We've been asked for a motor by a company that builds a small six-axis robot arm. It drives axes 1 and 2, each through a strain-wave reducer. They want a 0.4 kW servo motor with a holding brake and an absolute encoder: 1.27 N m rated at 3,000 rpm, 4.45 N m peak, 6,000 rpm top, on a 200 V class amplifier. With the power off it has to hold its rated torque. The controller gives 24 V for the brake, and 5 V, a 3.6 V battery and an RS-485 pair for the encoder. The arm must know its position after a power cut without homing.

The arm is fixed, so the front end is too: a 60 H7 bore 10 mm deep, four M4 bolts on a 70 mm circle, and a 12 h6 shaft reaching 17.5 mm past the flange face, with a keyway for a 4 x 4 key and an M4 thread in its end. The reducer may load the shaft with 245 N sideways and 74 N inward. Its grease must stay out of the motor, and so must workshop dust and splashes, at up to 40 °C. Behind the flange face you have 140 mm, inside a 72 mm square. On one side the cable exits may stand 50 mm from the axis. Stay under 1.8 kg. Both cables are fixed to the motor, at least 300 mm long, and must survive a 50 N tug.

We'd build 20,000 a year, and I want the factory cost under 140 euros, encoder included. We're a motor maker, and people are our limit, not machines: I can't hire hand winders, and I don't want anyone fishing wires through a housing while it goes on.

# The design

**What the arm asks of the motor**

1.27 N m at 3,000 rpm is 400 W. The hard cases are the 4.45 N m peak, 6,000 rpm on a 200 V supply, a hot brake that must still release, and 245 N across the end of the shaft. The 72 mm square rules out an 80 mm body, which would be shorter. I take a 60 mm body behind a 64 mm flange and put everything in line: front bearing, stator, brake, rear bearing, encoder. That comes to 20.5 + 40.5 + 44.5 + 19.5 = 125 mm behind the flange face.

**A stator that machines can wind**

A distributed winding has long coil ends and is slow to insert. I use twelve separate teeth with one coil each, wound in the open and then laser-welded into a ring. With ten poles the cogging has 60 small steps a turn; eight poles would give 24 larger ones.

The magnets are 7.4 x 2.7 mm NdFeB, with 0.5 mm from magnet to tooth: 0.2 of glass band and 0.3 of air. At 100 °C they put about 1.16 x 2.7 / 3.2 = 0.98 T across the gap, or 0.24 mWb a pole over the 33 mm stack. Four coils of 65 turns in series at 2.4 A give at most 1.5 x 5 x 260 x 0.00024 x 0.966 x 3.39 = 1.5 N m. The magnets' crown takes some of that, so I estimate 1.3 N m, and 4.6 N m at 9.5 A, where the teeth saturate.

More turns would save current but cost speed. At 0.0515 Wb a phase, with the magnets at 100 °C, the motor generates about 198 V between lines at 6,000 rpm, almost the whole supply. At 20 °C they have 1.28 T instead of 1.16, which makes it 198 x 1.28 / 1.16 = 218 V, so a cold motor would get no further than about 5,500 rpm. Above that the amplifier must weaken the field, which costs extra current and heat in the coils.

The cost aim settles the sheets. The stator gets 0.5 mm electrical steel instead of thinner grades. The rotor yoke carries a steady flux, so 1 mm mild steel serves there and halves the strokes.

**Holding the stator when the aluminium grows**

One deep casting could house stator and brake, but its long bore would need draft and much machining. An extruded 6063 frame between two A380 die-castings needs little beyond sawing, boring, drilling and paint, which also serves the cost.

The frame is shrunk over the stator with 0.09 mm of interference. Aluminium outgrows steel by about 0.064 mm on 56 mm at 100 K, so 0.026 is left. With 2 mm walls that is 0.026 / 56 x 69,000 x 2 / 28 = 2.3 MPa, or some 56 N m of grip at a friction of 0.15. But H6 lets the bore be 0.019 mm wider, which leaves 15 N m. The welded ring's tolerance could take that too, so it must be set and the interference raised to suit. A pin in a rim notch sets the angle.

**Bearings and shaft**

The load acts 18.5 mm ahead of the front bearing's centre, and the bearings stand 97.5 mm apart. The front one carries 245 x 116 / 97.5 = 291 N, the rear one 46 N. The rear bearing's preload works against the thrust, so at most 45 N acts along the front one, too little to add to its load. Against a rating of 7.8 kN, 291 N lets a 6202 run 19,000 million turns, or over 100,000 hours at 3,000 rpm. The C45 shaft is weakest in bending at the 11.5 mm undercut beside the front bearing: 245 x 12.5 / 149 = 21 MPa. With 15 MPa of shear at peak torque and a threefold notch effect that makes 100, against a fatigue limit of about 250.

The shaft must be fixed at one end and free at the other, because the housing grows more than the shaft. The 6000 at the rear slides against a wave washer of about 45 N. The 74 N thrust exceeds that and would push the front bearing through its retaining ring's 0.1 mm of play, taking the code disc with it. So the front outer ring is also bonded against its shoulder.

**A brake that holds without power**

A permanent-magnet brake is compact, but its release current must stay inside a window as it heats. Springs with a magnet to release them only need enough current. Six springs, each compressed 5.5 mm, push with 24.3 N apiece. One friction face at 19.1 mm mean radius would hold 146 x 0.0191 x 0.35 = 0.98 N m, which is too little. Two faces hold 1.95 N m, and 1.39 at a friction of 0.25.

Three ground spacers set the 0.2 mm gap. I estimate 270 N of magnet pull across it at 100 °C and 21.6 V, against 146 N of springs. The disc slides on an 18 mm square hub with 0.1 mm of play, which gives 0.9 degrees of backlash.

**Knowing the position**

The encoder is a bought 48 mm optical kit with a battery-backed turn counter. Its maker centres the disc on its hub, so we only locate it in the housing's 19 mm lip and store the commutation zero electronically. Developing our own would not pay at this volume.

**Cables without fishing**

Leads from coils and brake would have to pass through the housing as it closes. Instead each coil ends on two pins, and a circuit board joins all twelve coils in star. The board carries a socket for the brake and one for the power cable, whose plug enters through a window in the closed housing. The encoder's plug enters through a window in its cap.

Each cable leaves through a moulded cover with a squeezed grommet. A ring crimped on the power jacket bears on the cover's wall and takes a tug; the feedback cable's grommet is moulded on and trapped. The earth core lies in a loop, so it is pulled last.

**Keeping grease and splashes out**

A lip seal sits in the front boss. The pilot's 2 mm O-ring is squeezed by a quarter in its 1.5 mm groove. The three spigot joints have 1 mm O-rings, and the cable covers sit on sponge squeezed from 1.5 to 1 mm.

**Making 20,000 a year**

The stator takes 792 sheets a motor, so the die clinches them into stacks itself. The brake body and hub are pressed and sintered, with groove and keyway included. Armature and plate are blanked and ground. Insulators, cap and covers are moulded in glass-filled PBT, which keeps its shape when warm.

**Assembly and service**

The rotor goes into the front bracket, and the stator slides over it. The brake goes onto its hub in the open and is plugged in, then the rear bearing is pressed on while the shaft's end stands on the anvil. The housing slips over both, and four M3 screws tie the body together. Cables and encoder follow. Encoder, cables and shaft seal can be replaced from outside; a burnt stator means a new frame as well.

**Check against the brief**

- Front interface: sizes met, with an 8.8 mm boss in the 10 mm bore; the shaft's h6 isn't in the model yet and must be set.
- Room: met, with 125 mm behind the flange face, 64 mm square, and cable covers up to 43.6 mm from the axis. The power cable leaves 26° outward and must be bent forward at once; at a 26 mm radius it stays within 44 mm.
- Mass: 1.6 kg estimated, to be weighed.
- Rated and peak torque: estimates of 1.3 and 4.6 N m leave only 2 and 3 per cent, and seal and bearing drag comes off that. To be tested; if short, the stack must be longer and the turns chosen anew.
- 6,000 rpm: missed by a cold motor unless the field is weakened; to be tested with that. Little voltage is left to drive torque there, even warm. Question to the buyer, to be answered before release: can your amplifier do it? If not, the coils need fewer than 65 turns, and more current; the model still has 65.
- Holding torque: met at the lining's specified friction of 0.35, with 1.95 N m. At 0.25, springs a tenth weak would leave 1.25, a miss. The lining is to be tested, and the springs strengthened if it falls that low.
- Brake release on 24 V: to be tested hot.
- Shaft loads: met. The grease may wear out before the bearings do, so its life must be worked out.
- Position after a power cut: met while the battery lasts, 33,000 hours per amp-hour.
- Sealing, 40 °C and the 50 N tug: to be tested.
- Cable length: met, about 370 and 340 mm of jacket.
- No hand winding or fishing of wires: met.
- Cost: not costed; it must be summed against the 140 euros before release. The extruded frame, plain rotor sheets and 0.5 mm stator sheets serve it.

The hub's 0.9 degrees of play stays open: the shaft can turn that far before the brake holds it, and half a degree more before the armature's notches take their share. The buyer must say whether that will do; if not, the square needs a closer fit.

design.py (build123d, millimetres) builds the pieces and their assembly, and ends with product, the parts list, where each made piece names the folder of its shop programs. Its other words: bodies: what moves as one, the first standing still; joins: how the copies of a body hold; joints: a tree, each at 0 in the pose drawn; after: joints that move first; stops: copies that meet at the end of a range; springs: their two ends; cables: drawn only; order: each copy with the way it comes from, and how far; show: about six seconds of the product at work; stands: false if it is held, hung or bolted down; mounted: what a wall, door or bench holds; part_of: the larger machine; yearly: how many are made in a year; spec: the ratings, loads, sizes and flows of such a product; drives: what moves each axis; tolerances: datums, sizes and fits that matter, by piece. Part 1 of 3:

FILE: design.py
"""Robot servo motor, 0.4 kW: 12 teeth, 10 poles, spring-applied brake, optical encoder, two pigtails."""

import math

from build123d import *


# ---- Outside. Stations (Z_) run along the axis from the flange face, positive toward the shaft end.
BODY = 60
FLANGE, FLANGE_CORNER, FLANGE_T = 64, 7.5, 6
BOLT_CIRCLE, BOLT_HOLE = 70, 4.5  # M4 flange bolts of a 60 mm servo frame
SCOOP_X, SCOOP_Y, SCOOP_R = 24, 25.3, 5  # centre and radius of the corner scoops
PILOT_D, PILOT_H = 60, 6  # h7 pilot for the robot's 60 H7 bore
PILOT_RING = (57, 2)
PILOT_GROOVE = (2.2, 4.8)
PILOT_GROOVE_EDGE = 0.2  # both edges are broken, for the hand and the O-ring
BOSS_D, BOSS_H = 23.5, 8.8
BRACKET_L, FRAME_L, HOUSING_L, CAP_L = 20.5, 40.5, 44.5, 19.5
Z_FRAME = -BRACKET_L
Z_HOUSING = Z_FRAME - FRAME_L
Z_CAP = Z_HOUSING - HOUSING_L
AXIS_H = FLANGE / 2
FRAME_EDGE, CAST_EDGE, GROOVE_EDGE, NECK_FILLET = 1.8, 1.5, 0.6, 0.6
BRACKET_DRAFT, HOUSING_DRAFT, MOULD_DRAFT = 1, 0.75, 1
HOUSING_HALF = 30.25
TIE_X, TIE_Y, TIE_L = 26.5, 16.5, 55
TIE_LUG, TIE_GROOVE_R, LOCK_WASHER_T = 5, 3.1, 0.7
TIE_TAP = 10
CAP_D, CAP_FOOT, CAP_WALL, CAP_EDGE = 58.6, 4, 2, 2
CAP_SCREW_X, CAP_SCREW_Y, CAP_TAP = 16.2, 27, 7
CAP_PAD, CAP_PAD_W = 29.7, 27
CAP_RIB_R = 26.3
LEAD_IN = 0.4
CLEAR_M2, CLEAR_M2_5, CLEAR_M3 = 2.4, 2.9, 3.4
PITCH = {2: 0.4, 2.5: 0.45, 3: 0.5, 4: 0.7}

# ---- Spigots, their O-rings and the dowels
SPIGOT_L, SPIGOT_PLAY = 3.2, -0.02  # against the bare frame; the stator's shrink fit leaves both seats 0.03 over size, so the spigots slip in
SPIGOT_GROOVE, SPIGOT_GROOVE_DEPTH = (0.8, 2.1), 0.8
SPIGOT_LAND_AT = (SPIGOT_GROOVE[1] + SPIGOT_L - LEAD_IN) / 2  # the land beyond the groove centres the joint
FRONT_SEAT_D, REAR_SEAT_D, CAP_SEAT_D = 55, 56, 55
CAP_PLAY = 0.2
JOINT_CORD = 1
DOWEL_DRILL, DOWEL_REAM = 1.85, 4
DOWEL_D, DOWEL_L, DOWEL_IN, DOWEL_HOLE = 2, 6, 3.5, 2.1

# ---- Front bracket inside
FRONT_BEARING = (15, 35, 11)  # 6202
FRONT_BEARING_SEAT_D = FRONT_BEARING[1] + 0.02  # with the gap for the outer ring's bond
Z_FRONT_BEARING = -10.5
CIRCLIP_T, CIRCLIP_GROOVE_D, CIRCLIP_GROOVE_W = 1.5, 37, 1.6  # DIN 472, bore 35
Z_HUB_END, HUB_D = -14.5, 40.6
BRACKET_ROOM_D, CORE_DRAFT, CORE_FILLET = 52, 2, 0.8
LUG_POCKETS, LUG_POCKET_D, LUG_POCKET_DEPTH = ((27.7, 17.6), (16.4, 28)), 3.6, 6.5
FACE_RECESS_D, Z_FACE_RECESS = 50, 3.5
RIBS, RIB_T, RIB_H = 6, 2.4, 11
RELIEF_D, RELIEF_H, THROAT_D = 29, 1, 17
LIP_SEAL = (12, 19, 5)

# ---- Stator
TEETH, SHEET, STACK = 12, 0.5, 33  # a stack may come out half a sheet longer; the rear spigot leaves it 0.95
SHEETS, HALF_PITCH = round(STACK / SHEET), 180 / TEETH
Z_STACK_FRONT = Z_FRAME - SPIGOT_L - 0.15
Z_STACK = Z_STACK_FRONT - STACK
SHRINK = 0.09  # the frame goes on at 180 C; 100 K above the room, 0.026 is left, which holds over 30 N m
STATOR_D, STATOR_BORE = REAR_SEAT_D + SHRINK, 32
TOOTH_W, TIP_W, TIP_BACK, SLOT_FLOOR = 4.4, 6.2, 17.05, 24.6
TONGUE_AT, TONGUE_R, TONGUE_PLAY, WELD_GROOVE_R = 26.2, 0.65, 0.03, 0.4
INTERLOCKS, INTERLOCK_D, INTERLOCK_H = (19.2, 24.9), 1.2, 0.25
RIM_NOTCH, STATOR_PIN_L, Z_STATOR_PIN = (1.2, 2.1), 3, -53  # the notch's depth and width
LINER_T, LINER_BEND, LINER_OVERHANG, LINER_LAP, LINER_PLAY = 0.13, 0.15, 2.4, 3, 0.02  # 2.5 of creepage from the wire to the iron
SADDLE_H, SADDLE_R, CHEEK_T, CHEEK_DRAFT = 3, 0.8, 0.95, 0.55
INNER_CHEEK_W, INNER_CHEEK_H, OUTER_CHEEK_H = 8.2, 6, 7.2
TERMINAL_R, TERMINAL_SQUARE, TERMINAL_D, TERMINAL_L, TERMINAL_IN, TERMINAL_HOLE = 15.8, 0.64, 0.8, 5.5, 2.5, 1.15
TERMINALS = (-HALF_PITCH / 2, HALF_PITCH / 2)
LEDGE_FROM, LEDGE_W, LEDGE_UNDER = 14.4, 7, 2.6
COIL_WIRE, COIL_PLAY = 0.5, 0.05
RING_BOARD_D, RING_BOARD_BORE, RING_BOARD_T = 51, 28, 1.2
Z_RING_BOARD = Z_STACK - OUTER_CHEEK_H

# ---- Connectors on the connection ring: length along the plug's way, width and height
MOTOR_SOCKET, MOTOR_SOCKET_AT, MOTOR_PLUG, MOTOR_PITCH = (7.2, 13.2, 4.2), 21, (12, 12.2, 3.2), 2.5  # the plug reaches through the wall, so no core touches the casting
MOTOR_WAYS = ("brake 1", "brake 2", "U", "W", "V")
SOCKET_PEGS, SOCKET_PEG_D = ((20.4, MOTOR_PITCH), (20.4, -MOTOR_PITCH)), 1.2
BRAKE_SOCKET, BRAKE_SOCKET_AT, BRAKE_PLUG, BRAKE_PITCH = (4.4, 4.2, 3.2), (22, -64), (4.6, 3.2, 2.2), 1.25  # at a radius and an angle
SOCKET_BACK = 1.1

ROTOR_ANGLE = 140  # the keyway's place
POLES, CORE_FLAT, CORE_RIB = 10, 12.8, 0.5
ROTOR_SHEET = 1  # the yoke under the magnets carries a steady flux, so plain strip serves
ROTOR_SHEETS = round(STACK / ROTOR_SHEET)
MAGNET_W, MAGNET_H, MAGNET_CROWN = 7.4, 2.7, 13
BAND_T = 0.2
CORE_SEAT_D, CORE_PLAY, CORE_KEY_W, CORE_KEY_H, CORE_KEY_PLAY = 16, 0.09, 3, 1, 0.2
BALANCE_D, BALANCE_T, BALANCE_EDGE = 28, 2, 0.3
STUB_D, Z_TIP = 12, 17.5
KEYWAY_W, KEYWAY_DEPTH, KEYWAY_L = 4, 2.5, 8  # for the reducer's DIN 6885 key, 4 x 4
STUB_TAP = 9  # M4
COLLAR_D, NECK_D, HUB_SEAT_D, END_D = 19, 13.5, 12, 7  # the hub's seat runs on to the rear bearing, as the 12 mm shoulder of a 6000
Z_JOURNAL_END, Z_END_SHOULDER, Z_SHAFT_END = 1, -107.5, -113
END_TAP = 7
PRESS, BEARING_PRESS, GLUE_PLAY = 0.04, 0.01, 0.03  # the brass rings keep 0.014 when hot; k5 journals
UNDERCUT_W, UNDERCUT_DEPTH = 1, 0.25

# ---- Brake. Six springs of 24.3 N on two faces of 19.1 mm mean radius hold 1.95 N m at a friction of 0.35, and 1.39 at 0.25
BRAKE_D, BRAKE_BORE, BRAKE_L, Z_BRAKE = 51, 13, 19, -98
GROOVE_IN, GROOVE_OUT, GROOVE_DEPTH = 26, 41, 15
BRAKE_CIRCLE, BRAKE_THREAD, BRAKE_TAP = 46, 2.5, 7
POST_ANGLES = (30, 150, 270)
SPRING_ANGLES = (0, 60, 120, 180, 240, 300)
LEAD_ANGLE, LEAD_NOTCH_W = 210, 4
SPRING_D, SPRING_WIRE, SPRING_COILS, SPRING_FREE = 3.2, 0.6, 17, 19.2
POCKET_D, POCKET_DEPTH = 3.4, 13.5
AIR_GAP, ARMATURE_T, DISC_T, PLATE_T = 0.2, 3.3, 3, 2.3  # warm and on 21.6 V the brake still releases at a gap of 0.33
PLATE_D, PLATE_BORE, ARMATURE_BORE = 50.6, 29.5, 13.4
FRICTION_D, LINING_BORE, LINING_H = 41.4, 35, 0.3
DISC_BOSS_D, DISC_L, DISC_LEAD_IN = 28, DISC_T + PLATE_T, 0.6
SPACER_D, SPACER_BORE, SPACER_PLAY, SPACER_EDGE = 4, 2.7, 0.2, 0.2
SPACER_L = AIR_GAP + ARMATURE_T + DISC_T
Z_POLES = Z_BRAKE + BRAKE_L
Z_ARMATURE = Z_POLES + AIR_GAP
Z_FRICTION = Z_ARMATURE + ARMATURE_T
Z_PLATE = Z_FRICTION + DISC_T
LAND = 0.2  # a sintered chamfer ends in a flat
SQUARE, SQUARE_R, SQUARE_PLAY, BRAKE_HUB_L = 18, 2.5, 0.1, 9  # 0.9 degrees of backlash
Z_BRAKE_HUB = Z_FRICTION + 0.5
HUB_KEY, HUB_KEY_L, HUB_KEY_IN, HUB_KEY_OUT, HUB_KEY_ANGLE = 3, 6, 1.8, 1.4, 45  # DIN 6885 A 3 x 3 x 6, under a corner of the square
Z_HUB_KEY = Z_BRAKE_HUB + BRAKE_HUB_L / 2

# ---- Rear housing inside
HOUSING_MOUTH_D, HOUSING_CORE_DRAFT = 52.2, 1.6
BRAKE_ROOM_D, BRAKE_SEAT_D, BRAKE_SEAT_L, FLOOR_T = BRAKE_D + 0.6, BRAKE_D + 0.06, 3, 3
SPOT_FACE_D, SPOT_FACE = 5, 0.3
REAR_BEARING = (10, 26, 8)  # 6000
REAR_BEARING_SEAT_D = REAR_BEARING[1] + 0.01  # the outer ring slides in it, and centres the code disc
Z_REAR_BEARING = -106.5
WAVE_GAP, WAVE_T, WAVE_FREE, WAVE_IN, WAVE_OUT = 0.8, 0.4, 1.4, 21, 25.6  # about 45 N of preload
LIP_D, REAR_BOSS_D, REAR_ROOM_D, ENCODER_BOSS_D = 19, 31, 51.4, 6.6

# ---- Encoder: a kit whose maker centres the disc on its hub and calibrates it; its pilot enters the housing's lip
Z_ENCODER = Z_CAP - SPIGOT_L
ENCODER_D, ENCODER_H, ENCODER_PILOT_L, ENCODER_BORE, ENCODER_ACCESS = 48, 8.8, 1.2, 14.5, 8
ENCODER_CIRCLE, ENCODER_ANGLES, ENCODER_EAR_D, ENCODER_TAP = 46, (90, 210, 330), 5, 6
ENCODER_HUB_D, ENCODER_HUB_L, CODE_D = 12, 8.4, 36
SOCKET_AT, SOCKET = (21.5, 5.4), (4.25, 9, 2.9)

# ---- Outlets: x along the motor, y up, z out of the side
GASKET_T, GASKET_SET, STOP_D = 1.5, 1, 4.2  # sponge, squeezed by a third down to solid stops round the screws
COVER_WALL, EAR_T, CLAMP_T = 1.6, 2, 1.8
CLAMP_SCREW_L, FEEDBACK_SCREW_L, TIP_ROOM = 5, 6.5, 0.5
CLAMP_PILOT, CLAMP_HOLE, CLAMP_PILOT_DEPTH = 1.3, 1.8, CLAMP_SCREW_L - CLAMP_T + TIP_ROOM  # blind
Z_POWER = -65
POWER_BACK, POWER_FRONT, POWER_H, POWER_RIDGE, POWER_HEEL = -7, 15, 12.6, 0.5, 3
POWER_BASE_W, POWER_TOP_W, POWER_CORNER, POWER_SLOPE = 27.6, 21.4, 3.8, 26
POWER_SCREW_Y, POWER_RECESS_R, POWER_TAP, POWER_SEAT_L = 11, 2.7, 3.8, 7.5
POWER_GATE_X, POWER_GATE_W, POWER_GATE_RELIEF = 12.6, 2.4, (4.8, 2.4)  # the gate on the cover's underside, and the gasket's corner cut that clears its stub
POWER_CABLE, POWER_CABLE_AT, POWER_CLAMP_AT = 6.5, 6.8, (8, 0)
POWER_FRONT_WALL, POWER_PILOT_WALL, POWER_GROMMET = 3.3, 4.3, (9.5, 2.4)
CRIMP_RING, CRIMP_BITE, CRIMP_DEPTH = (7.6, 2.5), 0.15, POWER_FRONT_WALL + 0.2  # crimped into the jacket; it bears on the cover's wall
EARTH_AT, EARTH_BARREL_AT, EARTH_POCKET = (8.8, 9), (-2.3, -3.7), (12.6, 2.8)  # the pocket's front and height
LUG_D, LUG_T, EARTH_WASHER_T = 5, 0.8, 0.6  # lug and washer keep the screw's tip off the stator
PLUG_X = Z_RING_BOARD - RING_BOARD_T - MOTOR_SOCKET[2] / 2 - Z_POWER
POWER_WINDOW, POWER_WINDOW_R = (PLUG_X - 2.4, PLUG_X + 2.4, -6.9, 6.9), 2  # the motor plug goes in here
Z_FEEDBACK = -115.5
FEEDBACK_BACK, FEEDBACK_FRONT, FEEDBACK_TOP, FEEDBACK_H, FEEDBACK_CORNER = -8.6, 8.3, 12.5, 9.7, 1.4
FEEDBACK_CABLE, FEEDBACK_CABLE_Y, FEEDBACK_SLANT, FEEDBACK_CLAMP_AT = 4.5, -5.9, 39, (5.8, 1.6)
FEEDBACK_CABLE_H = 5.2
FEEDBACK_SCREWS, FEEDBACK_RECESS_R, FEEDBACK_PILOT = ((4.8, 9.7), (-6.6, -3)), 2.3, 1.75  # the rear screw stands clear of the cable's hole
FEEDBACK_CLAMP = (19.6, 8.6)
FEEDBACK_GATE_AT, FEEDBACK_GATE, GATE_ROOM = -5.8, (2, 1.2), 0.6  # the gate's place along the cable face, its width and lap, and the gasket's room round its stub
FEEDBACK_FRONT_WALL, FEEDBACK_GROMMET, FEEDBACK_NECK_D, FEEDBACK_CORE_HOLE = 2.6, (7, 1.9), 5.5, 3.2
FEEDBACK_WINDOW = (-5.5, -1.4, 0.4, 10.4)  # the encoder's plug goes in here
GROMMET_SET, CABLE_PLAY = 0.35, 0.2  # the clamp plate squeezes the grommet, which seals

# ---- Pigtail ends
POWER_PLUG, POWER_PITCH = (23.5, 14, 9.8), 4.14  # Mini-Universal MATE-N-LOK cap, 2 x 3 ways
FEEDBACK_PLUG, FEEDBACK_PITCH = (8.5, 12.6, 6.4), 2  # 2 x 5 ways
POWER_SLEEVE = (8.8, 12, 6, 14, 9)  # diameter and length on the jacket, the same on the wires, and the kink between them
FEEDBACK_SLEEVE = (5.4, 15, 3.9, 17, 11)
POWER_WIRE, BRAKE_WIRE, BRAKE_LEAD, SIGNAL_WIRE = 1.5, 1.1, 0.9, 0.7

BOTTOM = (Align.CENTER, Align.CENTER, Align.MIN)
TOP = (Align.CENTER, Align.CENTER, Align.MAX)
CUT = Mode.SUBTRACT


def tan(degrees):
    return math.tan(math.radians(degrees))


def polar(r, degrees):
    return r * math.cos(math.radians(degrees)), r * math.sin(math.radians(degrees))


def corners(x, y):
    return [(x, y), (-x, y), (-x, -y), (x, -y)]


def downward(z):
    return Plane(origin=(0, 0, z), x_dir=(1, 0, 0), z_dir=(0, 0, -1))


def outline(points, plane=Plane.XY, rounded=(), radius=0):
    """A polygon; the corners whose numbers are in rounded get the radius."""
    with BuildSketch(plane) as sketch:
        turn = sum(a[0] * b[1] - a[1] * b[0] for a, b in zip(points, [*points[1:], points[0]]))
        Polygon(*(points if turn > 0 else points[::-1]), align=None)
        if rounded:
            fillet([v for v in sketch.vertices() if any(math.dist((v.X, v.Y), points[k]) < 1e-6 for k in rounded)], radius)
    return sketch.sketch


def half_section(points, rounded=(), radius=0):
    """The section of a round piece, as (radius, z)."""
    return outline(points, Plane.XZ, rounded, radius)


def ring_section(outside, bore, length, edge=0.0, z=0):
    a, b, e = bore / 2, outside / 2, edge
    if not edge:
        return half_section([(a, z), (b, z), (b, z + length), (a, z + length)])
    return half_section([(a + e, z), (b - e, z), (b, z + e), (b, z + length - e), (b - e, z + length), (a + e, z + length), (a, z + length - e), (a, z + e)])


def spigot_points(seat_d, z, play=SPIGOT_PLAY):
    """From the root of a spigot on the face z to its end, which points to -z."""
    r, floor = (seat_d - play) / 2, seat_d / 2 - SPIGOT_GROOVE_DEPTH
    near, far = (z - s for s in SPIGOT_GROOVE)
    return [(r, z), (r, near), (floor, near), (floor, far), (r, far), (r, z - SPIGOT_L + LEAD_IN), (r - LEAD_IN, z - SPIGOT_L)]


def corner_cuts(x, y, r, plane=Plane.XY):
    """Four notches that open to the corners, each rounded about (x, y)."""
    with BuildSketch(plane) as sketch:
        with Locations(*corners(x + 6, y + 6)):
            RectangleRounded(2 * (6 + r), 2 * (6 + r), r)
    return sketch.sketch


def body_section(half, edge, plane):
    """The motor's square, with its corners scooped out for the flange bolts."""
    with BuildSketch(plane) as sketch:
        Rectangle(2 * half, 2 * half)
        add(corner_cuts(SCOOP_X, SCOOP_Y, SCOOP_R - (half - BODY / 2)), mode=CUT)
        fillet([v for v in sketch.vertices() if max(abs(v.X), abs(v.Y)) > half - 1e-6], edge)
    return sketch.sketch


def drill_depth(d, thread):
    return round(thread + 2.5 * PITCH[d], 1)


def tapped(d, thread):
    """A blind thread, downward from the current locations."""
    Cylinder(d / 2, thread, align=TOP, mode=CUT)
    Cylinder((d - PITCH[d]) / 2, drill_depth(d, thread), align=TOP, mode=CUT)


def dowel_hole():
    """Reamed, downward from the current location; the drill goes a little deeper."""
    Cylinder(DOWEL_D / 2, DOWEL_REAM, align=TOP, mode=CUT)
    Cylinder(DOWEL_DRILL / 2, DOWEL_REAM + 0.6, align=TOP, mode=CUT)


def rim_notches(circle, angles, width):
    """Round-ended notches from a circle out through the rim, in the current sketch."""
    for angle in angles:
        with Locations(polar(circle / 2 + 5, angle)):
            SlotCenterToCenter(10, width, rotation=angle, mode=CUT)


def window(x0, x1, y0, y1, plane=Plane.XY, radius=1):
    return outline([(x0, y0), (x1, y0), (x1, y1), (x0, y1)], plane, range(4), radius)


# ================================================================ housing
def flange_outline(plane):
    half, flat = FLANGE / 2, FLANGE / 2 - FLANGE_CORNER
    return outline([(half, -flat), (half, flat), (flat, half), (-flat, half), (-half, flat), (-half, -flat), (-flat, -half), (flat, -half)], plane, range(8), 0.8)


def lug_pockets(stock=0.0):
    """They core out the heavy places beside the scoops, from the flange face."""
    r, draft = LUG_POCKET_D / 2, tan(4)
    with BuildPart() as pockets:
        with Locations(*[(x, y, stock) for at in LUG_POCKETS for x, y in corners(*at)]):
            Cone(r - LUG_POCKET_DEPTH * draft, r + stock * draft, LUG_POCKET_DEPTH + stock, align=TOP)
    return pockets.part


def make_front_bracket():
    neck, end = BRACKET_L - FLANGE_T, Z_FRAME - SPIGOT_L
    pilot, boss, groove = PILOT_D / 2 - 0.01, BOSS_D / 2, PILOT_RING[0] / 2
    seat, z_seat = FRONT_BEARING_SEAT_D / 2, Z_FRONT_BEARING + FRONT_BEARING[2]
    seal, z_seal = LIP_SEAL[1] / 2, BOSS_H - LIP_SEAL[2]
    z_clip = Z_FRONT_BEARING - CIRCLIP_GROOVE_W
    room, hub = BRACKET_ROOM_D / 2, HUB_D / 2
    with BuildPart() as part:
        # flange and neck
        extrude(flange_outline(downward(0)), FLANGE_T, taper=2)
        extrude(body_section(BODY / 2 + neck * tan(BRACKET_DRAFT), CAST_EDGE, downward(-FLANGE_T)), neck, taper=BRACKET_DRAFT)
        fillet(part.faces().filter_by(Plane.XY).sort_by(Axis.Z)[1].inner_wires()[0].edges(), NECK_FILLET)
        # pilot with its O-ring groove, recessed face and seal boss
        revolve(half_section([(0, 0), (pilot, 0), (pilot, PILOT_GROOVE[0]), (groove, PILOT_GROOVE[0]), (groove, PILOT_GROOVE[1]), (pilot, PILOT_GROOVE[1]),
                              (pilot, PILOT_H - LEAD_IN), (pilot - LEAD_IN, PILOT_H), (FACE_RECESS_D / 2 + 0.4, PILOT_H), (FACE_RECESS_D / 2, Z_FACE_RECESS),
                              (boss + 0.3, Z_FACE_RECESS), (boss, BOSS_H), (0, BOSS_H)], (9, 10), 0.8), Axis.Z)
        chamfer([e for e in part.edges().filter_by(GeomType.CIRCLE) if abs(e.radius - pilot) < 1e-6 and round(e.center().Z, 3) in PILOT_GROOVE], PILOT_GROOVE_EDGE)
        # spigot
        revolve(half_section([(0, Z_FRAME), *spigot_points(FRONT_SEAT_D, Z_FRAME), (0, end)]), Axis.Z)
        # room for the coil ends, cored out round the bearing hub between ribs
        with BuildPart(mode=CUT) as core:
            revolve(half_section([(0, end), (room, end), (room + end * tan(CORE_DRAFT), 0), (hub - Z_HUB_END * tan(CORE_DRAFT), 0), (hub, Z_HUB_END), (0, Z_HUB_END)]), Axis.Z)
            with BuildSketch(downward(0)):
                with PolarLocations((room + hub) / 2, RIBS, 0):
                    Rectangle(room - hub + 2, RIB_T + 2 * RIB_H * tan(CORE_DRAFT))
            extrude(amount=RIB_H, taper=CORE_DRAFT, mode=CUT)
            fillet([e for e in core.edges() if e.center().Z > 1 - RIB_H and (e.center().Z > -0.1 or e.geom_type != GeomType.LINE)], CORE_FILLET)
        # bearing seat, circlip groove and seal seat
        revolve(half_section([(0, Z_HUB_END), (seat + LEAD_IN, Z_HUB_END), (seat, Z_HUB_END + LEAD_IN), (seat, z_clip), (CIRCLIP_GROOVE_D / 2, z_clip),
                              (CIRCLIP_GROOVE_D / 2, Z_FRONT_BEARING), (seat, Z_FRONT_BEARING), (seat, z_seat), (RELIEF_D / 2, z_seat), (RELIEF_D / 2, z_seat + RELIEF_H),
                              (THROAT_D / 2, z_seat + RELIEF_H), (THROAT_D / 2, z_seal), (seal, z_seal), (seal, BOSS_H - LEAD_IN), (seal + LEAD_IN, BOSS_H), (0, BOSS_H)]), Axis.Z, mode=CUT)
        add(lug_pockets(), mode=CUT)
        with PolarLocations(BOLT_CIRCLE / 2, 4, 45):
            Cylinder(BOLT_HOLE / 2, FLANGE_T, align=TOP, mode=CUT)
        with Locations(downward(Z_FRAME)):
            with Locations(*corners(TIE_X, TIE_Y)):
                tapped(3, TIE_TAP)
            with Locations((CAP_SCREW_X, -CAP_SCREW_Y)):
                dowel_hole()
    return part.part


FRAME_SIDE = Plane(origin=(-BODY / 2, 0, Z_POWER - Z_HOUSING), x_dir=(0, 0, 1), z_dir=(-1, 0, 0))


def make_stator_frame():
    """z = 0 is its rear face."""
    rear, front, step = REAR_SEAT_D / 2, FRONT_SEAT_D / 2, Z_STACK_FRONT - Z_HOUSING
    with BuildPart() as part:
        extrude(body_section(BODY / 2, FRAME_EDGE, Plane.XY), FRAME_L)
        revolve(half_section([(0, 0), (rear + LEAD_IN, 0), (rear, 2 * LEAD_IN), (rear, step), (front, step), (front, FRAME_L - 2 * LEAD_IN), (front + LEAD_IN, FRAME_L), (0, FRAME_L)]), Axis.Z, mode=CUT)
        with Locations(*corners(TIE_X, TIE_Y)):
            Cylinder(CLEAR_M3 / 2, FRAME_L, align=BOTTOM, mode=CUT)
        with Locations((CAP_SCREW_X, CAP_SCREW_Y, 0), (CAP_SCREW_X, CAP_SCREW_Y, FRAME_L)):
            Cylinder(DOWEL_HOLE / 2, 2 * DOWEL_IN, mode=CUT)
        # under the power outlet: the earth thread, and the seat of the pin that clocks the stator
        with Locations(FRAME_SIDE):
            with Locations(EARTH_AT):
                Cylinder(2.5 / 2, 6, align=TOP, mode=CUT)
            with Locations((Z_STATOR_PIN - Z_POWER, 0)):
                Cylinder(DOWEL_D / 2, STATOR_PIN_L, align=TOP, mode=CUT)
    return part.part


def housing_half(z):
    return HOUSING_HALF - z * tan(HOUSING_DRAFT)


def tie_groove(z):
    return TIE_GROOVE_R + (z - TIE_LUG) * tan(HOUSING_DRAFT)


HOUSING_SIDE = Plane(origin=(BODY / 2, 0, Z_HOUSING - Z_POWER), x_dir=(0, 0, -1), z_dir=(1, 0, 0))


def housing_shell(stock=0.0):
    """The rear housing without its small holes; stock: what the casting has on the encoder's seats."""
    floor, end = Z_HOUSING - Z_BRAKE, HOUSING_L + SPIGOT_L
    mouth, wall, brake, seat = HOUSING_MOUTH_D / 2, BRAKE_ROOM_D / 2, BRAKE_SEAT_D / 2, REAR_BEARING_SEAT_D / 2
    z_bored, z_brake, z_washer = (mouth - wall) / tan(HOUSING_CORE_DRAFT) - SPIGOT_L, floor - BRAKE_SEAT_L, Z_HOUSING - Z_REAR_BEARING + WAVE_GAP
    back, room, boss = floor + FLOOR_T, REAR_ROOM_D / 2, REAR_BOSS_D / 2
    with BuildPart() as part:
        # body, grooved from the rear down to the lugs of the tie screws
        extrude(body_section(HOUSING_HALF, CAST_EDGE, Plane.XY), HOUSING_L, taper=HOUSING_DRAFT)
        extrude(corner_cuts(TIE_X, TIE_Y, tie_groove(HOUSING_L), downward(HOUSING_L)), HOUSING_L - TIE_LUG, taper=HOUSING_DRAFT, mode=CUT)
        fillet([e for e in part.edges() if e.length > 30 and abs(e.center().X) > BODY / 2 - 1 and 0.5 * TIE_Y < abs(e.center().Y) < TIE_Y], GROOVE_EDGE)
        # spigots for the frame and the cap
        revolve(half_section([(0, 0), *spigot_points(REAR_SEAT_D, 0), (0, -SPIGOT_L)]), Axis.Z)
        revolve(half_section([(0, HOUSING_L), *((r, HOUSING_L - z) for r, z in spigot_points(CAP_SEAT_D, 0, CAP_PLAY)), (0, end)]), Axis.Z)
        # encoder room, cored out round the bearing boss, and the encoder's three bosses
        revolve(half_section([(boss, end), (boss + (end - back) * tan(3.5), back), (room - (end - back) * tan(2.8), back), (room, end)], (1, 2), 0.8), Axis.Z, mode=CUT)
        if stock:
            with Locations((0, 0, end)):
                Cone(boss, boss - stock * tan(3.5), stock, align=BOTTOM)
        with BuildSketch(Plane.XY.offset(back)):
            for angle in ENCODER_ANGLES:
                with Locations(polar(ENCODER_CIRCLE / 2 + 0.2, angle)):
                    SlotCenterToCenter(0.4, ENCODER_BOSS_D, rotation=angle)
        extrude(amount=end + stock - back, taper=3.5)
        # brake room, brake seat and bearing seat
        revolve(half_section([(0, -SPIGOT_L), (mouth, -SPIGOT_L), (wall, z_bored), (wall, z_brake - LEAD_IN), (brake, z_brake), (brake, floor), (seat + LEAD_IN, floor),
                              (seat, floor + LEAD_IN), (seat, z_washer), (LIP_D / 2, z_washer), (LIP_D / 2, end + stock), (0, end + stock)]), Axis.Z, mode=CUT)
    return part.part


def make_rear_housing():
    """z runs rearward from the joint with the frame; the outlets face +x."""
    lip, back = Z_HOUSING - Z_ENCODER, Z_HOUSING - Z_BRAKE + FLOOR_T
    with BuildPart() as part:
        add(housing_shell())
        # encoder screws
        with Locations(*[(*polar(ENCODER_CIRCLE / 2, a), lip) for a in ENCODER_ANGLES]):
            tapped(2, ENCODER_TAP)
        # brake screws
        with Locations(*[(*polar(BRAKE_CIRCLE / 2, 180 - a), back - SPOT_FACE) for a in POST_ANGLES]):
            Cylinder(SPOT_FACE_D / 2, lip - back, align=BOTTOM, mode=CUT)
            Cylinder(CLEAR_M2_5 / 2, FLOOR_T, align=TOP, mode=CUT)
        # tie screws, cap screws and dowel
        with Locations(*corners(TIE_X, TIE_Y)):
            Cylinder(CLEAR_M3 / 2, TIE_LUG, align=BOTTOM, mode=CUT)
        with Locations(*[(x, y, HOUSING_L) for x, y in corners(CAP_SCREW_X, CAP_SCREW_Y)]):
            tapped(2, CAP_TAP)
        with Locations(downward(0)):
            with Locations((-CAP_SCREW_X, -CAP_SCREW_Y)):
                dowel_hole()
        # seat of the power outlet, flush with the frame: the plug's window and the cover's threads
        extrude(window(*POWER_WINDOW, HOUSING_SIDE.offset(1), POWER_WINDOW_R), -7, mode=CUT)
        with Locations(HOUSING_SIDE):
            Box(2 * POWER_SEAT_L, BODY, 1, align=BOTTOM, mode=CUT)
            with Locations((0, POWER_SCREW_Y), (0, -POWER_SCREW_Y)):
                tapped(2, POWER_TAP)
    return part.part


CAP_SIDE = Plane(origin=(CAP_PAD, 0, Z_CAP - Z_FEEDBACK), x_dir=(0, 0, -1), z_dir=(1, 0, 0))


def cap_room():
    """The inside of the cap, less the two bosses that keep the pilots of the outlet's screws blind."""
    seat, top = CAP_SEAT_D / 2, CAP_L - CAP_WALL
    x, y = FEEDBACK_SCREWS[1]
    with BuildPart() as room:
        revolve(half_section([(0, 0), (seat + LEAD_IN, 0), (seat, LEAD_IN), (seat - top * tan(MOULD_DRAFT), top), (0, top)], (3,), 0.8), Axis.Z)
        with BuildSketch(downward(top)):
            with Locations((seat - 0.5, -y)):
                RectangleRounded(4, 4.4, 0.8)
        extrude(amount=top - (CAP_SIDE.origin.Z - x) + 2, taper=MOULD_DRAFT, mode=CUT)
        # the front screw's boss is a flat rib, which clears the encoder
        angle = -math.degrees(math.asin(FEEDBACK_SCREWS[0][1] / CAP_RIB_R))
        with BuildSketch(downward(top)):
            with Locations(polar(CAP_RIB_R + 2, angle)):
                RectangleRounded(4, 5.4, 0.8, rotation=angle)
        extrude(amount=top - SPIGOT_L - 0.3, taper=MOULD_DRAFT, mode=CUT)
    return room.part


def cap_holes():
    """The window for the encoder's plug, and the pilots of the outlet's screws."""
    with BuildPart() as holes:
        extrude(window(*FEEDBACK_WINDOW, CAP_SIDE), -6)
        with Locations(CAP_SIDE):
            with Locations(*[(*at, GASKET_SET) for at in FEEDBACK_SCREWS]):
                Cylinder(FEEDBACK_PILOT / 2, FEEDBACK_SCREW_L - EAR_T + TIP_ROOM, align=TOP)
    return holes.part


def make_encoder_cap():
    """z runs rearward from its foot; the outlet faces +x."""
    r = CAP_D / 2
    with BuildPart() as part:
        extrude(body_section(housing_half(HOUSING_L) - 0.05, 0.7, Plane.XY), CAP_FOOT, taper=MOULD_DRAFT)
        extrude(corner_cuts(TIE_X, TIE_Y, tie_groove(HOUSING_L) + 0.1, downward(CAP_FOOT)), CAP_FOOT, taper=MOULD_DRAFT, mode=CUT)
        revolve(half_section([(0, 0), (r, 0), (r - CAP_L * tan(MOULD_DRAFT), CAP_L), (0, CAP_L)], (2,), CAP_EDGE), Axis.Z)
        w = CAP_PAD_W / 2
        extrude(outline([(-w, 0), (w, 0), (w - CAP_L * tan(MOULD_DRAFT), CAP_L), (CAP_L * tan(MOULD_DRAFT) - w, CAP_L)], Plane.YZ.offset(CAP_PAD)), -8)
        # stops for the outlet's cover
        with Locations(CAP_SIDE):
            with Locations(*FEEDBACK_SCREWS):
                Cone(STOP_D / 2, STOP_D / 2 - 0.05, GASKET_SET, align=BOTTOM)
        add(cap_room(), mode=CUT)
        with Locations(*corners(CAP_SCREW_X, CAP_SCREW_Y)):
            Cylinder(CLEAR_M2 / 2, CAP_FOOT, align=BOTTOM, mode=CUT)
        add(cap_holes(), mode=CUT)
    return part.part


# ================================================================ stator
def tooth_outline():
    """One tooth with its share of the yoke. A half-round tongue lines it up with its neighbour; the notch in its rim takes the winder's grip, and the frame's pin."""
    a, b, far = TOOTH_W / 2, TIP_W / 2, STATOR_D
    side = [(STATOR_BORE / 2 - 1, b), (TIP_BACK, b), (TIP_BACK, a), (SLOT_FLOOR + 1, a)]
    with BuildSketch() as sketch:
        Circle(STATOR_D / 2)
        Circle(SLOT_FLOOR, mode=CUT)
        Polygon((0, 0), polar(far, -HALF_PITCH), polar(far, HALF_PITCH), align=None, mode=Mode.INTERSECT)
        Polygon(*[(x, -y) for x, y in side], *side[::-1], align=None)
        fillet([v for v in sketch.vertices() if abs(abs(v.Y) - a) < 1e-6], SHEET / 2)
        Circle(STATOR_BORE / 2, mode=CUT)
        with Locations(polar(TONGUE_AT, HALF_PITCH)):
            Circle(TONGUE_R)
        with Locations(polar(TONGUE_AT, -HALF_PITCH)):
            Circle(TONGUE_R + TONGUE_PLAY, mode=CUT)
        # grooves that keep the weld's bead under the rim
        with Locations(polar(STATOR_D / 2, HALF_PITCH), polar(STATOR_D / 2, -HALF_PITCH)):
            Circle(WELD_GROOVE_R, mode=CUT)
        with Locations((STATOR_D / 2, 0)):
            RectangleRounded(2 * RIM_NOTCH[0], RIM_NOTCH[1], SHEET / 2, mode=CUT)
    return sketch.sketch


def make_stator_lamination():
    """Two half-sheared pegs lock into the pits of the next sheet, so that the die delivers whole stacks."""
    with BuildPart() as part:
        extrude(tooth_outline(), SHEET)
        with Locations(*[(x, 0) for x in INTERLOCKS]):
            Cylinder(INTERLOCK_D / 2, SHEET + INTERLOCK_H, align=BOTTOM)
            Cylinder(INTERLOCK_D / 2, INTERLOCK_H, align=BOTTOM, mode=CUT)
    return part.part


def make_stator_end_lamination():
    """Holes in place of the pegs part one stack from the next."""
    with BuildPart() as part:
        extrude(tooth_outline(), SHEET)
        with Locations(*[(x, 0) for x in INTERLOCKS]):
            Cylinder(INTERLOCK_D / 2, SHEET, align=BOTTOM, mode=CUT)
    return part.part


def slot_side(x, gap):
    """The point at x that lies gap short of the slot's middle."""
    return x, x * tan(HALF_PITCH) - gap / polar(1, HALF_PITCH)[0]


def half_slot(inset, bend):
    """One tooth's half of a slot, less inset all round."""
    x, y, gap = TIP_BACK + inset, TOOTH_W / 2 + inset, LINER_PLAY + inset
    with BuildSketch() as sketch:
        Polygon((x, y), (STATOR_D, y), slot_side(STATOR_D, gap), slot_side(x, gap), align=None)
        Circle(SLOT_FLOOR - inset, mode=Mode.INTERSECT)
        fillet([v for v in sketch.vertices() if v.X > x + 1 or v.Y < y + 1], bend)
    return sketch.sketch


def make_slot_liner():
    """Lines one side of a tooth and stands out at both ends. After winding, its flaps fold over the coil and lap, which parts the phases."""
    under, start = 2 * LINER_PLAY + LINER_T, TIP_BACK + 2 * LINER_T
    with BuildPart() as part:
        with BuildSketch():
            add(half_slot(0, LINER_BEND + LINER_T))
            add(half_slot(LINER_T, LINER_BEND), mode=CUT)
            Polygon(slot_side(TIP_BACK - 1, under), slot_side(start, under), slot_side(start, -1), slot_side(TIP_BACK - 1, -1), align=None, mode=CUT)
            Polygon(slot_side(TIP_BACK, under + LINER_T), slot_side(TIP_BACK + LINER_LAP, under + LINER_T), slot_side(TIP_BACK + LINER_LAP, under), slot_side(TIP_BACK, under), align=None)
        extrude(amount=STACK / 2 + LINER_OVERHANG, both=True)
    return part.part


def saddle_pocket():
    """Cores the saddle out from below."""
    with BuildPart() as pocket:
        extrude(window(TIP_BACK + 0.3, SLOT_FLOOR - 0.4, 1 - TOOTH_W / 2, TOOTH_W / 2 - 1, radius=0.5), SADDLE_H - 1, taper=2)
    return pocket.part


def make_tooth_insulator():
    """Sits on a tooth's end between the liners, which lap its saddle and locate it. The outer cheek screens the coil from the housing."""
    w, lean, rim = TOOTH_W / 2, tan(CHEEK_DRAFT), SLOT_FLOOR + CHEEK_T
    side, top = SLOT_FLOOR * polar(1, HALF_PITCH)[1] - 0.05, w - SADDLE_H * lean
    with BuildPart() as part:
        revolve(half_section([(SLOT_FLOOR, 0), (rim, 0), (rim - OUTER_CHEEK_H * lean, OUTER_CHEEK_H), (SLOT_FLOOR + OUTER_CHEEK_H * lean, OUTER_CHEEK_H)]), Axis.Z)
        extrude(outline([(-side, 0), (side, 0), (side - OUTER_CHEEK_H * lean, OUTER_CHEEK_H), (OUTER_CHEEK_H * lean - side, OUTER_CHEEK_H)], Plane.YZ), STATOR_D, mode=Mode.INTERSECT)
        extrude(outline([(-w, 0), (w, 0), (top, SADDLE_H), (-top, SADDLE_H)], Plane.YZ.offset(TIP_BACK - CHEEK_T / 2), (2, 3), SADDLE_R), SLOT_FLOOR - TIP_BACK + CHEEK_T)
        with BuildSketch():
            with Locations((TIP_BACK - CHEEK_T / 2, 0)):
                Rectangle(CHEEK_T, INNER_CHEEK_W)
        extrude(amount=INNER_CHEEK_H, taper=CHEEK_DRAFT)
        add(saddle_pocket(), mode=CUT)
    return part.part


def make_terminal_insulator():
    """The rear insulator: a ledge on its inner cheek carries the coil's two terminal pins."""
    with BuildPart() as part:
        add(make_tooth_insulator())
        with BuildSketch(Plane.XY.offset(LEDGE_UNDER)):
            with Locations((LEDGE_FROM, 0)):
                Rectangle(TIP_BACK - CHEEK_T / 2 - LEDGE_FROM, LEDGE_W, align=(Align.MIN, Align.CENTER))
        extrude(amount=INNER_CHEEK_H - LEDGE_UNDER, taper=CHEEK_DRAFT)
        # under the ledge the cheek's draft turns round
        foot = TIP_BACK - CHEEK_T
        extrude(outline([(foot, 0), (foot + CHEEK_T / 2, 0), (foot + CHEEK_T / 2, LEDGE_UNDER), (foot - LEDGE_UNDER * tan(2), LEDGE_UNDER)], Plane.XZ), LEDGE_W / 2, both=True)
        with Locations(*[(*polar(TERMINAL_R, a), INNER_CHEEK_H) for a in TERMINALS]):
            Cylinder(TERMINAL_D / 2, TERMINAL_IN, align=TOP, mode=CUT)
    return part.part


def make_stator_coil():
    """65 turns round one tooth, each end wrapped round a terminal pin; drawn as one solid"""
    w, length, inset = TOOTH_W / 2 + LINER_T + COIL_PLAY, STACK + 2 * (SADDLE_H + COIL_PLAY), LINER_T + COIL_PLAY
    wrap, rise = -STACK / 2 - INNER_CHEEK_H - COIL_WIRE / 2 - 2 * COIL_PLAY, TIP_BACK + 1
    with BuildPart() as part:
        for x, gap in ((TIP_BACK + inset, 3 * LINER_T), (SLOT_FLOOR - inset, LINER_T + COIL_PLAY)):
            build = slot_side(x, gap)[1] - w
            with BuildSketch(Plane.YZ.offset(x)):
                RectangleRounded(2 * (w + build), length + 2 * build, SADDLE_R + build)
        loft()
        Cylinder(SLOT_FLOOR - inset, 2 * length, mode=Mode.INTERSECT)
        with BuildSketch(Plane.YZ):
            RectangleRounded(2 * w, length, SADDLE_R)
        extrude(amount=STATOR_D, mode=CUT)
        for x, y in (polar(TERMINAL_R, a) for a in TERMINALS):
            with Locations((rise, y, wrap - COIL_WIRE / 2 - COIL_PLAY)):
                Cylinder(COIL_WIRE / 2 + 0.02, INNER_CHEEK_H - SADDLE_H, align=BOTTOM)
            with Locations(Plane(origin=(x, y, wrap), z_dir=(1, 0, 0))):
                Cylinder(COIL_WIRE / 2, rise - x, align=BOTTOM)
            with Locations((x, y, wrap)):
                Cylinder(TERMINAL_D, COIL_WIRE + 2 * COIL_PLAY)
                Cylinder(TERMINAL_D / 2, 2 * COIL_WIRE, mode=CUT)
    return part.part


def make_connection_ring():
    """Circuit board on the terminal pins; z runs rearward, and the outlet lies toward +x."""
    with BuildPart() as part:
        with BuildSketch():
            Circle(RING_BOARD_D / 2)
            Circle(RING_BOARD_BORE / 2, mode=CUT)
            with PolarLocations(TERMINAL_R, 2 * TEETH, TERMINALS[0]):
                Circle(TERMINAL_HOLE / 2, mode=CUT)
            with Locations(*SOCKET_PEGS):
                Circle(SOCKET_PEG_D / 2, mode=CUT)
        extrude(amount=RING_BOARD_T)
    return part.part


# ================================================================ rotor
Z_COLLAR = Z_STACK_FRONT + BALANCE_T
Z_CORE_SEAT = Z_STACK - BALANCE_T - 0.5
Z_REAR_SHOULDER = Z_REAR_BEARING + REAR_BEARING[2]
# diameter, free end, end at the shoulder, ground
SHAFT_FRONT = [(STUB_D, Z_TIP, Z_JOURNAL_END, True), (FRONT_BEARING[0] + BEARING_PRESS, Z_JOURNAL_END, Z_FRONT_BEARING, True)]
SHAFT_REAR = [(END_D - 0.01, Z_SHAFT_END, Z_END_SHOULDER, True), (REAR_BEARING[0] + BEARING_PRESS, Z_END_SHOULDER, Z_REAR_SHOULDER, True),
              (HUB_SEAT_D - GLUE_PLAY, Z_REAR_SHOULDER, Z_BRAKE_HUB + BRAKE_HUB_L, True),
              (NECK_D, Z_BRAKE_HUB + BRAKE_HUB_L, Z_CORE_SEAT, False), (CORE_SEAT_D + PRESS, Z_CORE_SEAT, Z_COLLAR, True)]
SHAFT_EDGE, TIP_EDGE = 0.2, 0.6


def shaft_steps(steps, way):
    """From a shaft end to the collar: each step has a chamfer, and a ground one an undercut at its shoulder."""
    points, last = [], 0
    for d, start, stop, ground in steps:
        r = d / 2
        if r - last < TIP_EDGE:
            points += [(r, start + way * (r - last))]  # a low step is all chamfer
        else:
            edge = TIP_EDGE if start == Z_TIP else SHAFT_EDGE
            points += [(r - edge, start), (r, start + way * edge)]
        points += [(r, stop - way * UNDERCUT_W), (r - UNDERCUT_DEPTH, stop - way * UNDERCUT_W), (r - UNDERCUT_DEPTH, stop)] if ground else [(r, stop)]
        last = r
    return points + [(COLLAR_D / 2 - SHAFT_EDGE, stop), (COLLAR_D / 2, stop + way * SHAFT_EDGE)]


def make_shaft():
    with BuildPart() as part:
        revolve(half_section([(0, Z_SHAFT_END), *shaft_steps(SHAFT_REAR, 1), *shaft_steps(SHAFT_FRONT, -1)[::-1], (0, Z_TIP)]), Axis.Z)
        # keyway of the output end
        with BuildSketch(Plane.YZ.offset(STUB_D / 2 - KEYWAY_DEPTH)):
            with Locations((0, Z_TIP)):
                SlotOverall(2 * KEYWAY_L, KEYWAY_W, rotation=90)
        extrude(amount=KEYWAY_DEPTH, mode=CUT)
        # keyway of the rotor core
        with BuildSketch(Plane.YZ.offset(CORE_SEAT_D / 2 - CORE_KEY_H - CORE_KEY_PLAY)):
            SlotCenterPoint((0, (Z_STACK_FRONT + Z_CORE_SEAT) / 2), (0, Z_STACK_FRONT), CORE_KEY_W)
        extrude(amount=2, mode=CUT)
        # keyway of the brake hub
        with BuildSketch(Plane.YZ.offset(HUB_SEAT_D / 2 - HUB_KEY_IN)):
            with Locations((0, Z_HUB_KEY)):
                SlotOverall(HUB_KEY_L, HUB_KEY, rotation=90)
        extrude(amount=HUB_KEY, mode=CUT)
        # end threads, each with a 60 degree centre
        for plane, d, thread in ((Plane.XY.offset(Z_TIP), 4, STUB_TAP), (downward(Z_SHAFT_END), 3, END_TAP)):
            with Locations(plane):
                tapped(d, thread)
                Cone(d / 2, d / 2 + LEAD_IN, LEAD_IN / tan(30), align=TOP, mode=CUT)
    return part.part


def make_rotor_lamination():
    """Ten flats with a rib between neighbours, and a key tab in the bore."""
    bore = (CORE_SEAT_D + CORE_PLAY) / 2
    with BuildPart() as part:
        with BuildSketch():
            Circle(CORE_FLAT / math.cos(math.pi / POLES) + CORE_RIB)
            with PolarLocations(CORE_FLAT + 2, POLES):
                Rectangle(4, MAGNET_W + 0.1, mode=CUT)
            Circle(bore, mode=CUT)
            with Locations((bore, 0)):
                RectangleRounded(2 * CORE_KEY_H, CORE_KEY_W - 0.1, 0.5)
        extrude(amount=ROTOR_SHEET)
    return part.part


def make_magnet():
    with BuildPart() as part:
        with BuildSketch():
            Rectangle(MAGNET_H, MAGNET_W, align=(Align.MIN, Align.CENTER))
            with Locations((MAGNET_H - MAGNET_CROWN, 0)):
                Circle(MAGNET_CROWN, mode=Mode.INTERSECT)
        extrude(amount=STACK)
    return part.part


def make_magnet_band():
    d = 2 * (CORE_FLAT + MAGNET_H)
    with BuildPart() as part:
        revolve(ring_section(d + 2 * BAND_T, d, STACK), Axis.Z)
    return part.part


def make_balance_ring():
    with BuildPart() as part:
        revolve(ring_section(BALANCE_D, CORE_SEAT_D, BALANCE_T), Axis.Z)
        chamfer(part.edges().group_by(Axis.Z)[-1], BALANCE_EDGE)
    return part.part


# ================================================================ brake
def coil_groove(plane):
    """The coil's groove between the two poles, with the notch for its leads."""
    with BuildSketch(plane) as sketch:
        Circle(GROOVE_OUT / 2)
        with Locations(polar(BRAKE_CIRCLE / 2, LEAD_ANGLE)):
            Rectangle(10, LEAD_NOTCH_W, rotation=LEAD_ANGLE)
        Circle(GROOVE_IN / 2, mode=CUT)
    return sketch.sketch


def make_brake_body():
    with BuildPart() as part:
        revolve(half_section([(BRAKE_BORE / 2, 0), (BRAKE_D / 2 - LAND - LEAD_IN, 0), (BRAKE_D / 2 - LAND, LEAD_IN), (BRAKE_D / 2, LEAD_IN), (BRAKE_D / 2, BRAKE_L), (BRAKE_BORE / 2, BRAKE_L)]), Axis.Z)
        extrude(coil_groove(Plane.XY.offset(BRAKE_L)), -GROOVE_DEPTH, mode=CUT)
        with Locations(*[(*polar(BRAKE_CIRCLE / 2, a), BRAKE_L) for a in SPRING_ANGLES]):
            Cylinder(POCKET_D / 2, POCKET_DEPTH, align=TOP, mode=CUT)
        # M2.5 from both faces: the plate's screws in front, the housing's behind
        with Locations(*[polar(BRAKE_CIRCLE / 2, a) for a in POST_ANGLES]):
            Cylinder((BRAKE_THREAD - PITCH[BRAKE_THREAD]) / 2, BRAKE_L, align=BOTTOM, mode=CUT)
            with Locations((0, 0, 0), (0, 0, BRAKE_L)):
                Cylinder(BRAKE_THREAD / 2, 2 * BRAKE_TAP, mode=CUT)
    return part.part


def make_brake_coil():
    with BuildPart() as part:
        revolve(ring_section(GROOVE_OUT - 0.2, GROOVE_IN + 0.2, GROOVE_DEPTH - 0.5, 0.3), Axis.Z)
    return part.part


def make_brake_spring():
    with BuildPart() as part:
        revolve(ring_section(SPRING_D, SPRING_D - 2 * SPRING_WIRE, POCKET_DEPTH + AIR_GAP), Axis.Z)
    return part.part

def plate_outline(bore, notches=()):
    with BuildSketch() as sketch:
        Circle(PLATE_D / 2)
        rim_notches(BRAKE_CIRCLE + 1, [LEAD_ANGLE], LEAD_NOTCH_W)
        rim_notches(BRAKE_CIRCLE, notches, SPACER_D + SPACER_PLAY)
        Circle(bore / 2, mode=CUT)
    return sketch.sketch


def make_armature():
    """It covers both poles; its notches slide on the spacers and take the braking torque."""
    with BuildPart() as part:
        extrude(plate_outline(ARMATURE_BORE, POST_ANGLES), ARMATURE_T)
    return part.part


def make_brake_plate():
    with BuildPart() as part:
        extrude(plate_outline(PLATE_BORE), PLATE_T)
        with Locations(*[polar(BRAKE_CIRCLE / 2, a) for a in POST_ANGLES]):
            Cylinder(SPACER_BORE / 2, PLATE_T, align=BOTTOM, mode=CUT)
    return part.part


def lining_recess():
    """Keeps the friction on the rim; it opens downward."""
    with BuildPart() as recess:
        with Locations((0, 0, LINING_H)):
            Cone(LINING_BORE / 2, LINING_BORE / 2 - LINING_H, LINING_H, align=TOP)
    return recess.part


def make_friction_disc():
    """Its boss lengthens the square on which it slides, and has the lead-in for the hub."""
    square = SQUARE + SQUARE_PLAY
    with BuildPart() as part:
        Cylinder(FRICTION_D / 2, DISC_T, align=BOTTOM)
        with Locations(Plane.XY, downward(DISC_T)):
            add(lining_recess(), mode=CUT)
        with Locations((0, 0, DISC_T - LINING_H)):
            Cone(DISC_BOSS_D / 2, DISC_BOSS_D / 2 - 0.1, DISC_L - DISC_T + LINING_H, align=BOTTOM)
        with BuildSketch():
            RectangleRounded(square, square, SQUARE_R)
        extrude(amount=DISC_L, mode=CUT)
        chamfer(part.faces().sort_by(Axis.Z)[-1].inner_wires()[0].edges(), DISC_LEAD_IN)
    return part.part


def hub_keyway():
    with BuildSketch() as sketch:
        RectangleRounded(HUB_SEAT_D / 2 + HUB_KEY_OUT, HUB_KEY + 0.1, 0.25, rotation=HUB_KEY_ANGLE, align=(Align.MIN, Align.CENTER))
    return sketch.sketch


def make_brake_hub():
    with BuildPart() as part:
        with BuildSketch(Plane.XY.offset(LEAD_IN)):
            RectangleRounded(SQUARE, SQUARE, SQUARE_R)
        extrude(amount=BRAKE_HUB_L - LEAD_IN)
        # lead-in for the friction disc
        with BuildSketch(downward(LEAD_IN)):
            RectangleRounded(SQUARE - 2 * LAND, SQUARE - 2 * LAND, SQUARE_R - LAND)
        extrude(amount=LEAD_IN, taper=45)
        r = HUB_SEAT_D / 2
        revolve(half_section([(0, 0), (r, 0), (r, BRAKE_HUB_L - 0.3), (r + 0.3, BRAKE_HUB_L), (0, BRAKE_HUB_L)]), Axis.Z, mode=CUT)
        extrude(hub_keyway(), BRAKE_HUB_L, mode=CUT)
    return part.part


def make_brake_spacer():
    with BuildPart() as part:
        revolve(ring_section(SPACER_D, SPACER_BORE, SPACER_L), Axis.Z)
        chamfer(part.edges().group_by(Axis.Z)[-1].sort_by(SortBy.RADIUS)[-1], SPACER_EDGE)
    return part.part


# ================================================================ outlets
# The cable faces: origin on the cable, z along it, x across.
POWER_FACE = Plane(origin=(POWER_FRONT - polar(POWER_CABLE_AT, POWER_SLOPE)[1], 0, polar(POWER_CABLE_AT, POWER_SLOPE)[0]), x_dir=(0, 1, 0),
                   z_dir=(polar(1, POWER_SLOPE)[0], 0, polar(1, POWER_SLOPE)[1]))
FEEDBACK_FACE = Plane(origin=(0, FEEDBACK_CABLE_Y, FEEDBACK_CABLE_H), x_dir=(*polar(1, FEEDBACK_SLANT), 0), z_dir=(*polar(1, FEEDBACK_SLANT - 90), 0))


def power_plan():
    w, c = POWER_BASE_W / 2, POWER_CORNER
    return [(POWER_BACK, c - w), (POWER_BACK + c, -w), (POWER_FRONT, -w), (POWER_FRONT, w), (POWER_BACK + c, w), (POWER_BACK, w - c)]


def behind_face(wall):
    """The side view of what lies more than wall behind the cable face."""
    front, roof = POWER_FRONT - wall / polar(1, POWER_SLOPE)[0], POWER_H - COVER_WALL
    return outline([(POWER_BACK, 0), (front, 0), (front - roof * tan(POWER_SLOPE + MOULD_DRAFT), roof), (POWER_RIDGE + 0.8, roof), (POWER_BACK, 0.4)], Plane.XZ)


def power_room():
    wall, roof = COVER_WALL, POWER_H - COVER_WALL
    narrow, wide, step = POWER_SCREW_Y - POWER_RECESS_R - wall, POWER_BASE_W / 2 - wall, POWER_RECESS_R + wall
    lean, high, (front, low) = (POWER_BASE_W - POWER_TOP_W) / 2 / POWER_H, roof - 2, EARTH_POCKET
    with BuildPart() as room:
        extrude(outline([(POWER_BACK + wall, -narrow), (POWER_FRONT, -narrow), (POWER_FRONT, narrow), (POWER_BACK + wall, narrow)], rounded=(0, 3), radius=0.8), roof, taper=MOULD_DRAFT)
        extrude(behind_face(POWER_FRONT_WALL), POWER_BASE_W, both=True, mode=Mode.INTERSECT)
        with BuildPart():
            # the wings keep a thicker wall for the clamp screws; under one screw lies the pocket for the earth screw
            extrude(behind_face(POWER_PILOT_WALL), POWER_BASE_W, both=True)
            extrude(outline([(0, 0), (front, 0), (front - low * tan(POWER_SLOPE + MOULD_DRAFT), low), (0, low)], Plane.XZ.offset(1 - narrow)), -wide)
            extrude(outline([(-wide, 0), (wide, 0), (wide - high * lean, high), (high * lean - wide, high)], Plane.YZ), POWER_FRONT, mode=Mode.INTERSECT)
            extrude(outline([(step, 0), (POWER_FRONT, 0), (POWER_FRONT, roof), (step + roof * tan(MOULD_DRAFT), roof)], Plane.XZ), wide, both=True, mode=Mode.INTERSECT)
    return room.part


def cable_bore(face, hole, grommet, wall, clamp):
    """What the cable face takes: the cable's hole, the grommet's seat and the pilots of the clamp screws."""
    with BuildPart() as bore:
        with Locations(face):
            Cylinder(hole / 2, wall + 0.3, align=TOP)
            Cylinder(grommet[0] / 2, grommet[1] - GROMMET_SET, align=TOP)
            with Locations(clamp, (-clamp[0], clamp[1])):
                Cylinder(CLAMP_PILOT / 2, CLAMP_PILOT_DEPTH, align=TOP)
    return bore.part


def power_bore():
    return cable_bore(POWER_FACE, POWER_CABLE + CABLE_PLAY, POWER_GROMMET, POWER_FRONT_WALL, POWER_CLAMP_AT)


def make_power_cover():
    base, top = POWER_BASE_W / 2, POWER_TOP_W / 2
    with BuildPart() as part:
        extrude(outline([(POWER_BACK, 0), (POWER_FRONT, 0), (POWER_FRONT - POWER_H * tan(POWER_SLOPE), POWER_H), (POWER_RIDGE, POWER_H), (POWER_BACK, POWER_HEEL)], Plane.XZ), base, both=True)
        extrude(outline([(-base, 0), (base, 0), (top, POWER_H), (-top, POWER_H)], Plane.YZ, (2, 3), 0.5), 2 * POWER_FRONT, both=True, mode=Mode.INTERSECT)
        extrude(outline(power_plan()), POWER_H, taper=2, mode=Mode.INTERSECT)
        # recesses for the two screws
        r = POWER_RECESS_R + (POWER_H - EAR_T) * tan(MOULD_DRAFT)
        with BuildSketch(downward(POWER_H)):
            with Locations((-5, POWER_SCREW_Y + 5), (-5, -POWER_SCREW_Y - 5)):
                RectangleRounded(10 + 2 * r, 10 + 2 * r, r)
        extrude(amount=POWER_H - EAR_T, taper=MOULD_DRAFT, mode=CUT)
        # stops under the screws, which lean with the mould's pull
        with BuildSketch(Plane.XY.offset(-GASKET_SET)):
            with Locations((0, POWER_SCREW_Y), (0, -POWER_SCREW_Y)):
                Circle(STOP_D / 2)
        extrude(amount=GASKET_SET / polar(1, POWER_SLOPE)[0], dir=POWER_FACE.y_dir)
        with Locations((0, POWER_SCREW_Y, EAR_T), (0, -POWER_SCREW_Y, EAR_T)):
            Cylinder(CLEAR_M2 / 2, EAR_T + GASKET_SET, align=TOP, mode=CUT)
        add(power_room(), mode=CUT)
        add(power_bore(), mode=CUT)
    return part.part


def clamp_holes(cable, clamp, flare):
    """The holes of a clamp plate; the cable's is flared so that the jacket doesn't bend over an edge."""
    Cone(cable / 2 + 0.05, cable / 2 + flare, CLAMP_T, align=BOTTOM, mode=CUT)
    with Locations(clamp, (-clamp[0], clamp[1])):
        Cylinder(CLAMP_HOLE / 2, CLAMP_T, align=BOTTOM, mode=CUT)


def make_power_clamp():
    low, high = -POWER_CABLE_AT, POWER_H / polar(1, POWER_SLOPE)[0] - POWER_CABLE_AT - CLAMP_T * tan(POWER_SLOPE)
    with BuildPart() as part:
        extrude(outline([(-POWER_BASE_W / 2, low), (POWER_BASE_W / 2, low), (POWER_TOP_W / 2, high), (-POWER_TOP_W / 2, high)], rounded=range(4), radius=0.6), CLAMP_T, taper=2)
        clamp_holes(POWER_CABLE, POWER_CLAMP_AT, LEAD_IN)
    return part.part
